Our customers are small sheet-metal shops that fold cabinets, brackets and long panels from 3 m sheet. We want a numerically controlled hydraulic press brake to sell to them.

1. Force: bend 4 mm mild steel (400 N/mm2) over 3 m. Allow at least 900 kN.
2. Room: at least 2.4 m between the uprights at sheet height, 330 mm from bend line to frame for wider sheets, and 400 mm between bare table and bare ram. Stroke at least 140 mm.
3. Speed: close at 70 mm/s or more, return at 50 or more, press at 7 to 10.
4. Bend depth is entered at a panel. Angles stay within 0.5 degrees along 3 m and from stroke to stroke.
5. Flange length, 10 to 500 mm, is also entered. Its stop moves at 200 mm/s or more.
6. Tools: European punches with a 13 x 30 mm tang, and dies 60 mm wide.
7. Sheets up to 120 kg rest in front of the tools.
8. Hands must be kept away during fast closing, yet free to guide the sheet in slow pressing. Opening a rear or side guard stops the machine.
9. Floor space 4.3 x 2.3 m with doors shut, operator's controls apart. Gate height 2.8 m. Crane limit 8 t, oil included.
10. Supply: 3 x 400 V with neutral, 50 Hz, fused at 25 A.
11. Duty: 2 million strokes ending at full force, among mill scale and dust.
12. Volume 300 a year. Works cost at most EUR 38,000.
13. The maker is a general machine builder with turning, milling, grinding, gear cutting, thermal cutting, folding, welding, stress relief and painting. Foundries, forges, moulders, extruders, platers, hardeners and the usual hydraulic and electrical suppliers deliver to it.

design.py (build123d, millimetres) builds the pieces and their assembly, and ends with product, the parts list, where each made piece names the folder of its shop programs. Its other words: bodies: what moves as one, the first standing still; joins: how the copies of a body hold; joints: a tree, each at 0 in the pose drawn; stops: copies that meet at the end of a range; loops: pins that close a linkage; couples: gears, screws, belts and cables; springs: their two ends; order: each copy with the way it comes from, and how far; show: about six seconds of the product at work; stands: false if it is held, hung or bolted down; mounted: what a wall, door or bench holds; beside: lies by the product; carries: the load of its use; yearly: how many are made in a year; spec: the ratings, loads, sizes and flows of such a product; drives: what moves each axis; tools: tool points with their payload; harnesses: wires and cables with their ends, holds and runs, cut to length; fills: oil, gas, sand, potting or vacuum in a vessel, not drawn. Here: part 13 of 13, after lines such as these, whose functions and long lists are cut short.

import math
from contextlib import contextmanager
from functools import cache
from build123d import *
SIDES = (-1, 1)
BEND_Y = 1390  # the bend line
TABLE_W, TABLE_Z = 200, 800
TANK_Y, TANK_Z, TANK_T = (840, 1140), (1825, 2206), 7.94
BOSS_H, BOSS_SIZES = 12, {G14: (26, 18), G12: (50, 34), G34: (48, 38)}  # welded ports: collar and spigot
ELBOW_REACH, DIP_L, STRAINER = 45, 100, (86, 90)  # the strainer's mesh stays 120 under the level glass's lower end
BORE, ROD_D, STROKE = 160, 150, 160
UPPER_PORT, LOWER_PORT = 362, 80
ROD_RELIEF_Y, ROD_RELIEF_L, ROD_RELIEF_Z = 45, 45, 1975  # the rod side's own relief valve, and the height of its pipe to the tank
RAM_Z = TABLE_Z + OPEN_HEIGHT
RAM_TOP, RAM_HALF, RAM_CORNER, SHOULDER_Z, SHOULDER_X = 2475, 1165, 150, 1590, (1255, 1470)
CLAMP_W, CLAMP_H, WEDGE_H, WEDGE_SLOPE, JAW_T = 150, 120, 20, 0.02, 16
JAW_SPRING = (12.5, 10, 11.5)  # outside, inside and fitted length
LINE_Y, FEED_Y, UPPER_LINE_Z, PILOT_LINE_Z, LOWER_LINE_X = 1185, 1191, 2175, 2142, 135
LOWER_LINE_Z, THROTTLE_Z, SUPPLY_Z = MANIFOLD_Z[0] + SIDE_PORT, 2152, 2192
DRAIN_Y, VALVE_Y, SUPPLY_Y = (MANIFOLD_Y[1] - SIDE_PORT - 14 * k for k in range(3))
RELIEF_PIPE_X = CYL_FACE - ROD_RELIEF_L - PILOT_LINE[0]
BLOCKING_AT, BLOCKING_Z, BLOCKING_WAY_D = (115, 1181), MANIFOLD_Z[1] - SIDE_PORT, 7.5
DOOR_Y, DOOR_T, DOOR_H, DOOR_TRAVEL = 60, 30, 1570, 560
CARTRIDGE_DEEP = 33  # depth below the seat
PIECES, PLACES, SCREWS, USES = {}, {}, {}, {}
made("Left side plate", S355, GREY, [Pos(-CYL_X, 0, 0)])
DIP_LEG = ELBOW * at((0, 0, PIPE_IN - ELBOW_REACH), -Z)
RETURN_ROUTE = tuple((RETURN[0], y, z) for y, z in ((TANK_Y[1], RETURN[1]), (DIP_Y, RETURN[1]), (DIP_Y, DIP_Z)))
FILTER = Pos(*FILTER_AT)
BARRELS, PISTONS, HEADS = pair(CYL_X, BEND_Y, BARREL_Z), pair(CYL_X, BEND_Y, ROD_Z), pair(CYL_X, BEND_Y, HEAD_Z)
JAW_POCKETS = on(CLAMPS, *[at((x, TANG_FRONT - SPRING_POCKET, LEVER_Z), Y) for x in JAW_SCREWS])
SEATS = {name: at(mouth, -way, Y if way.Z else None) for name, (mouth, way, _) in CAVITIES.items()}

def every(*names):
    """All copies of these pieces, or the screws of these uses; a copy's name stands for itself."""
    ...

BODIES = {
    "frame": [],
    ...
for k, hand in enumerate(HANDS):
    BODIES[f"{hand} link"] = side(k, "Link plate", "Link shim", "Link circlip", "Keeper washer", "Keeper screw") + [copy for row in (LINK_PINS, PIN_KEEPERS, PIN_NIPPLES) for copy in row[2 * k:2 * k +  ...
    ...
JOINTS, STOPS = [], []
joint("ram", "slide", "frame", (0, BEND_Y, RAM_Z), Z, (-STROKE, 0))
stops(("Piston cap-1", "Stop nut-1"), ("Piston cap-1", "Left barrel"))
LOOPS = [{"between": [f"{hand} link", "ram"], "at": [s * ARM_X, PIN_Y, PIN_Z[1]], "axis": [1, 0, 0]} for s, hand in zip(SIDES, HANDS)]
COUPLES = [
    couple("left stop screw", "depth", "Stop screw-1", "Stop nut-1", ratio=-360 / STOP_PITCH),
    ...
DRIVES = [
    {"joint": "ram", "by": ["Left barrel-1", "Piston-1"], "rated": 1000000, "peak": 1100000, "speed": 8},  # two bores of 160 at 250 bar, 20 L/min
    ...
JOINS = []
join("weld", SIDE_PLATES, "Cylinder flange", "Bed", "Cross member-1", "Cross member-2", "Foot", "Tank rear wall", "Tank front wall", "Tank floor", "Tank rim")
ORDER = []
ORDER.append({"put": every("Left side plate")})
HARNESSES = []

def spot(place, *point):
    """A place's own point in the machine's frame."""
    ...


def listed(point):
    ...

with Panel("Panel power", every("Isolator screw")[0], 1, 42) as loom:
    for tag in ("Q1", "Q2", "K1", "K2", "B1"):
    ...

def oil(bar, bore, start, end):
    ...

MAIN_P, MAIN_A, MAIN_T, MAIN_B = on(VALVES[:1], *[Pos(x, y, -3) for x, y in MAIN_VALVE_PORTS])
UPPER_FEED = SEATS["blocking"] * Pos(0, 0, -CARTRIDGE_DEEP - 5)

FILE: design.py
FLOWS = [
    oil(0.2, 20, DIP_LEG * Pos(0, 0, DIP_L - 3), PLACES["Suction nipple"][0] * Pos(0, 0, -13)),
    oil(250, 9, PLACES["Hose elbow"][1] * Pos(0, 0, -9), FILTER * Pos(0, -20, 23)),
    oil(250, 4, FILTER * Pos(0, 0, 3), MAIN_P),
    oil(250, 6, MAIN_B, SEATS["check"] * Pos(0, 0, -CARTRIDGE_DEEP - 5)),
    oil(50, 6, SEATS["counterbalance"] * Pos(0, 0, -CARTRIDGE_DEEP - 5), MAIN_B),
    oil(250, 4, MAIN_A, Pos(BLOCKING_AT[0], BLOCKING_AT[1] + 14, BLOCKING_Z)),
    oil(250, 4, UPPER_FEED, SEATS["force"] * Pos(0, 0, -CARTRIDGE_DEEP - 5)),
    oil(3, 4, MAIN_T, Pos(RETURN_ROUTE[-1]) * Pos(0, 0, 3)),
]
for s, barrel_place in zip(SIDES, BARRELS):
    FLOWS += [oil(250, 4, UPPER_FEED, barrel_place * Pos(-s * (BORE / 2 + 3), 0, UPPER_PORT)),
              oil(150, 4, barrel_place * Pos(-s * BORE / 2, ROD_RELIEF_Y, LOWER_PORT), Pos(s * RELIEF_PIPE_X, TANK_Y[1] + BOSS_H, ROD_RELIEF_Z)),
              oil(250, 4, Pos(LOWER_LINE_X, VALVE_Y - 14, LOWER_LINE_Z), barrel_place * Pos(-s * (BORE / 2 + 3), 0, LOWER_PORT))]

product = {
    "name": "NC hydraulic press brake",
    "yearly": 300,
    "pieces": PIECES,
    "bodies": BODIES,
    "joins": JOINS,
    "joints": JOINTS,
    "stops": STOPS,
    "loops": LOOPS,
    "couples": COUPLES,
    "drives": DRIVES,
    "springs": [{"copy": spring, "from": ["ram", listed(seat.position)], "to": ["ram", listed(spot(seat, 0, 0, JAW_SPRING[2]))]} for spring, seat in zip(every("Jaw spring"), JAW_POCKETS)],
    "tools": [{"on": "Ram-1", "at": [0, BEND_Y, RAM_Z - CLAMP_H], "payload_kg": 150}, {"on": "Table-1", "at": [0, BEND_Y, TABLE_Z], "payload_kg": 500}],
    "carries": [{"on": every("Support bar"), "newtons": 1500}],
    "fills": [{"in": "Tank floor-1", "of": "mineral oil", "litres": 220}],
    "stands": False,
    "mounted": every("Foot"),  # once it is levelled, an M24 anchor through each foot holds it to the foundation
    "beside": every("Pedal stand", "Pedal stop head"),
    # Supplies: mains 3 x 400 V + N + PE, 20 A, by 5 x 4 mm2 through the rear gland to the terminals X0 and the isolator Q0. One phase and neutral, 230 V, go over Q3 to the servo drive,
    # over Q4 to the power supply G1 and over Q5 to the fan. G1 gives 24 V DC, 10 A to the relay board: fuse F1, 2.5 A, for controller, force valve and sensors; F2, 6.3 A, for valves and contactors.
    # Pump motor 15 A: Q1, contactor K1, overload relay B1, terminals X1, 4 x 4 mm2. Depth motor 1.1 A: Q2, contactor K2, inverter T1, X2, screened 4 x 1 mm2.
    # Gauge servo 4 A: the drive, screened 4 x 1 mm2 and its encoder cable. Fan 0.1 A: three wires of 1.5 mm2.
    # Main valve (two coils), pilot valve and seat valve, 1.25 A each: relays 1 to 4 of the board, 2 x 0.75 mm2 each. Force valve 0.7 A: the controller's current output, 2 x 0.5 mm2.
    # Blocking valve 1.25 A: 2 x 0.75 mm2, looped on from the pressing coil's plug.
    # Closing takes two channels: DOWN to the controller, and the coils' own supply, which runs through the stand (12 x 1 mm2). Only its two-hand relay feeds the seat valve, and so the fast approach.
    # The pedal's second contact feeds the pressing coil alone, and only through relay 7, which the changeover dog closes 6 over the sheet; the pump then limits the ram to 8.4 mm/s.
    # Four proximity switches (3 x 0.34 mm2), both pedals and the mode selector: inputs of the controller, by the pendant's 25 x 0.25 mm2. Depth encoder, inverter and servo drive: its CAN bus.
    # Geared depth limit switch (4 x 0.34 mm2): one contact between each of the relays 5 and 6 and the inverter's input for that way.
    # Three door interlocks (6 x 0.25 mm2) and three emergency stops: the safety relay, which drops valves, contactors and the servo's torque until the start button is pressed.
    "harnesses": HARNESSES,
    "order": ORDER,
    "show": [
        {"move": {"gauge": -300, "depth": 8, "pump": 720}, "seconds": 1},
        {"move": {"gauge": 150, "pump": 1440}, "seconds": 1.2},
        {"move": {"ram": -135, "pump": 2160}, "seconds": 1.1},
        {"move": {"ram": -152, "pump": 2880}, "seconds": 0.9},
        {"move": {"ram": 0, "pump": 3600}, "seconds": 1.2},
        {"move": {"left side door": 90, "rear door": DOOR_TRAVEL, "console": -60}, "seconds": 1.1},
    ],
    "spec": {
        "grams": 6700000,
        "size": [None, None, RAM_TOP],
        "volts": 400,
        "watts": 9000,
        "work": [{"drive": "ram", "by": "fluid", "out": "ram", "travel": STROKE, "newtons": 1000000, "rated": 1005000}],
        "loads": [{"in": "Left barrel-1", "bar": 250}, {"in": "Right barrel-1", "bar": 250}],
        "flows": FLOWS,
        "mates": [["Clamp body-1", "Euro clamp"], ["Punch 835-1", "Euro punch"], ["Support rail-1", "T-slot 14"], ["Manifold-1", "NG6 subplate"], ["Manifold-1", "cavity 10"], ["Bell housing-1", "IEC 132 B5 bell"],
                  ["Bell housing-1", "SAE A mount"], ["Motor shelf-1", "IEC 132M base"], ["Servo plate-1", "servo 80 input"],
                  ["Left carriage-1", "nut housing 25"], ["Gauge base-1", "rail bed 25"], ["Gauge base-1", "BK 20 base"], ["Gauge beam-1", "rail bed 20"], ["Cabinet door-1", "22 hole"]],
    },
}
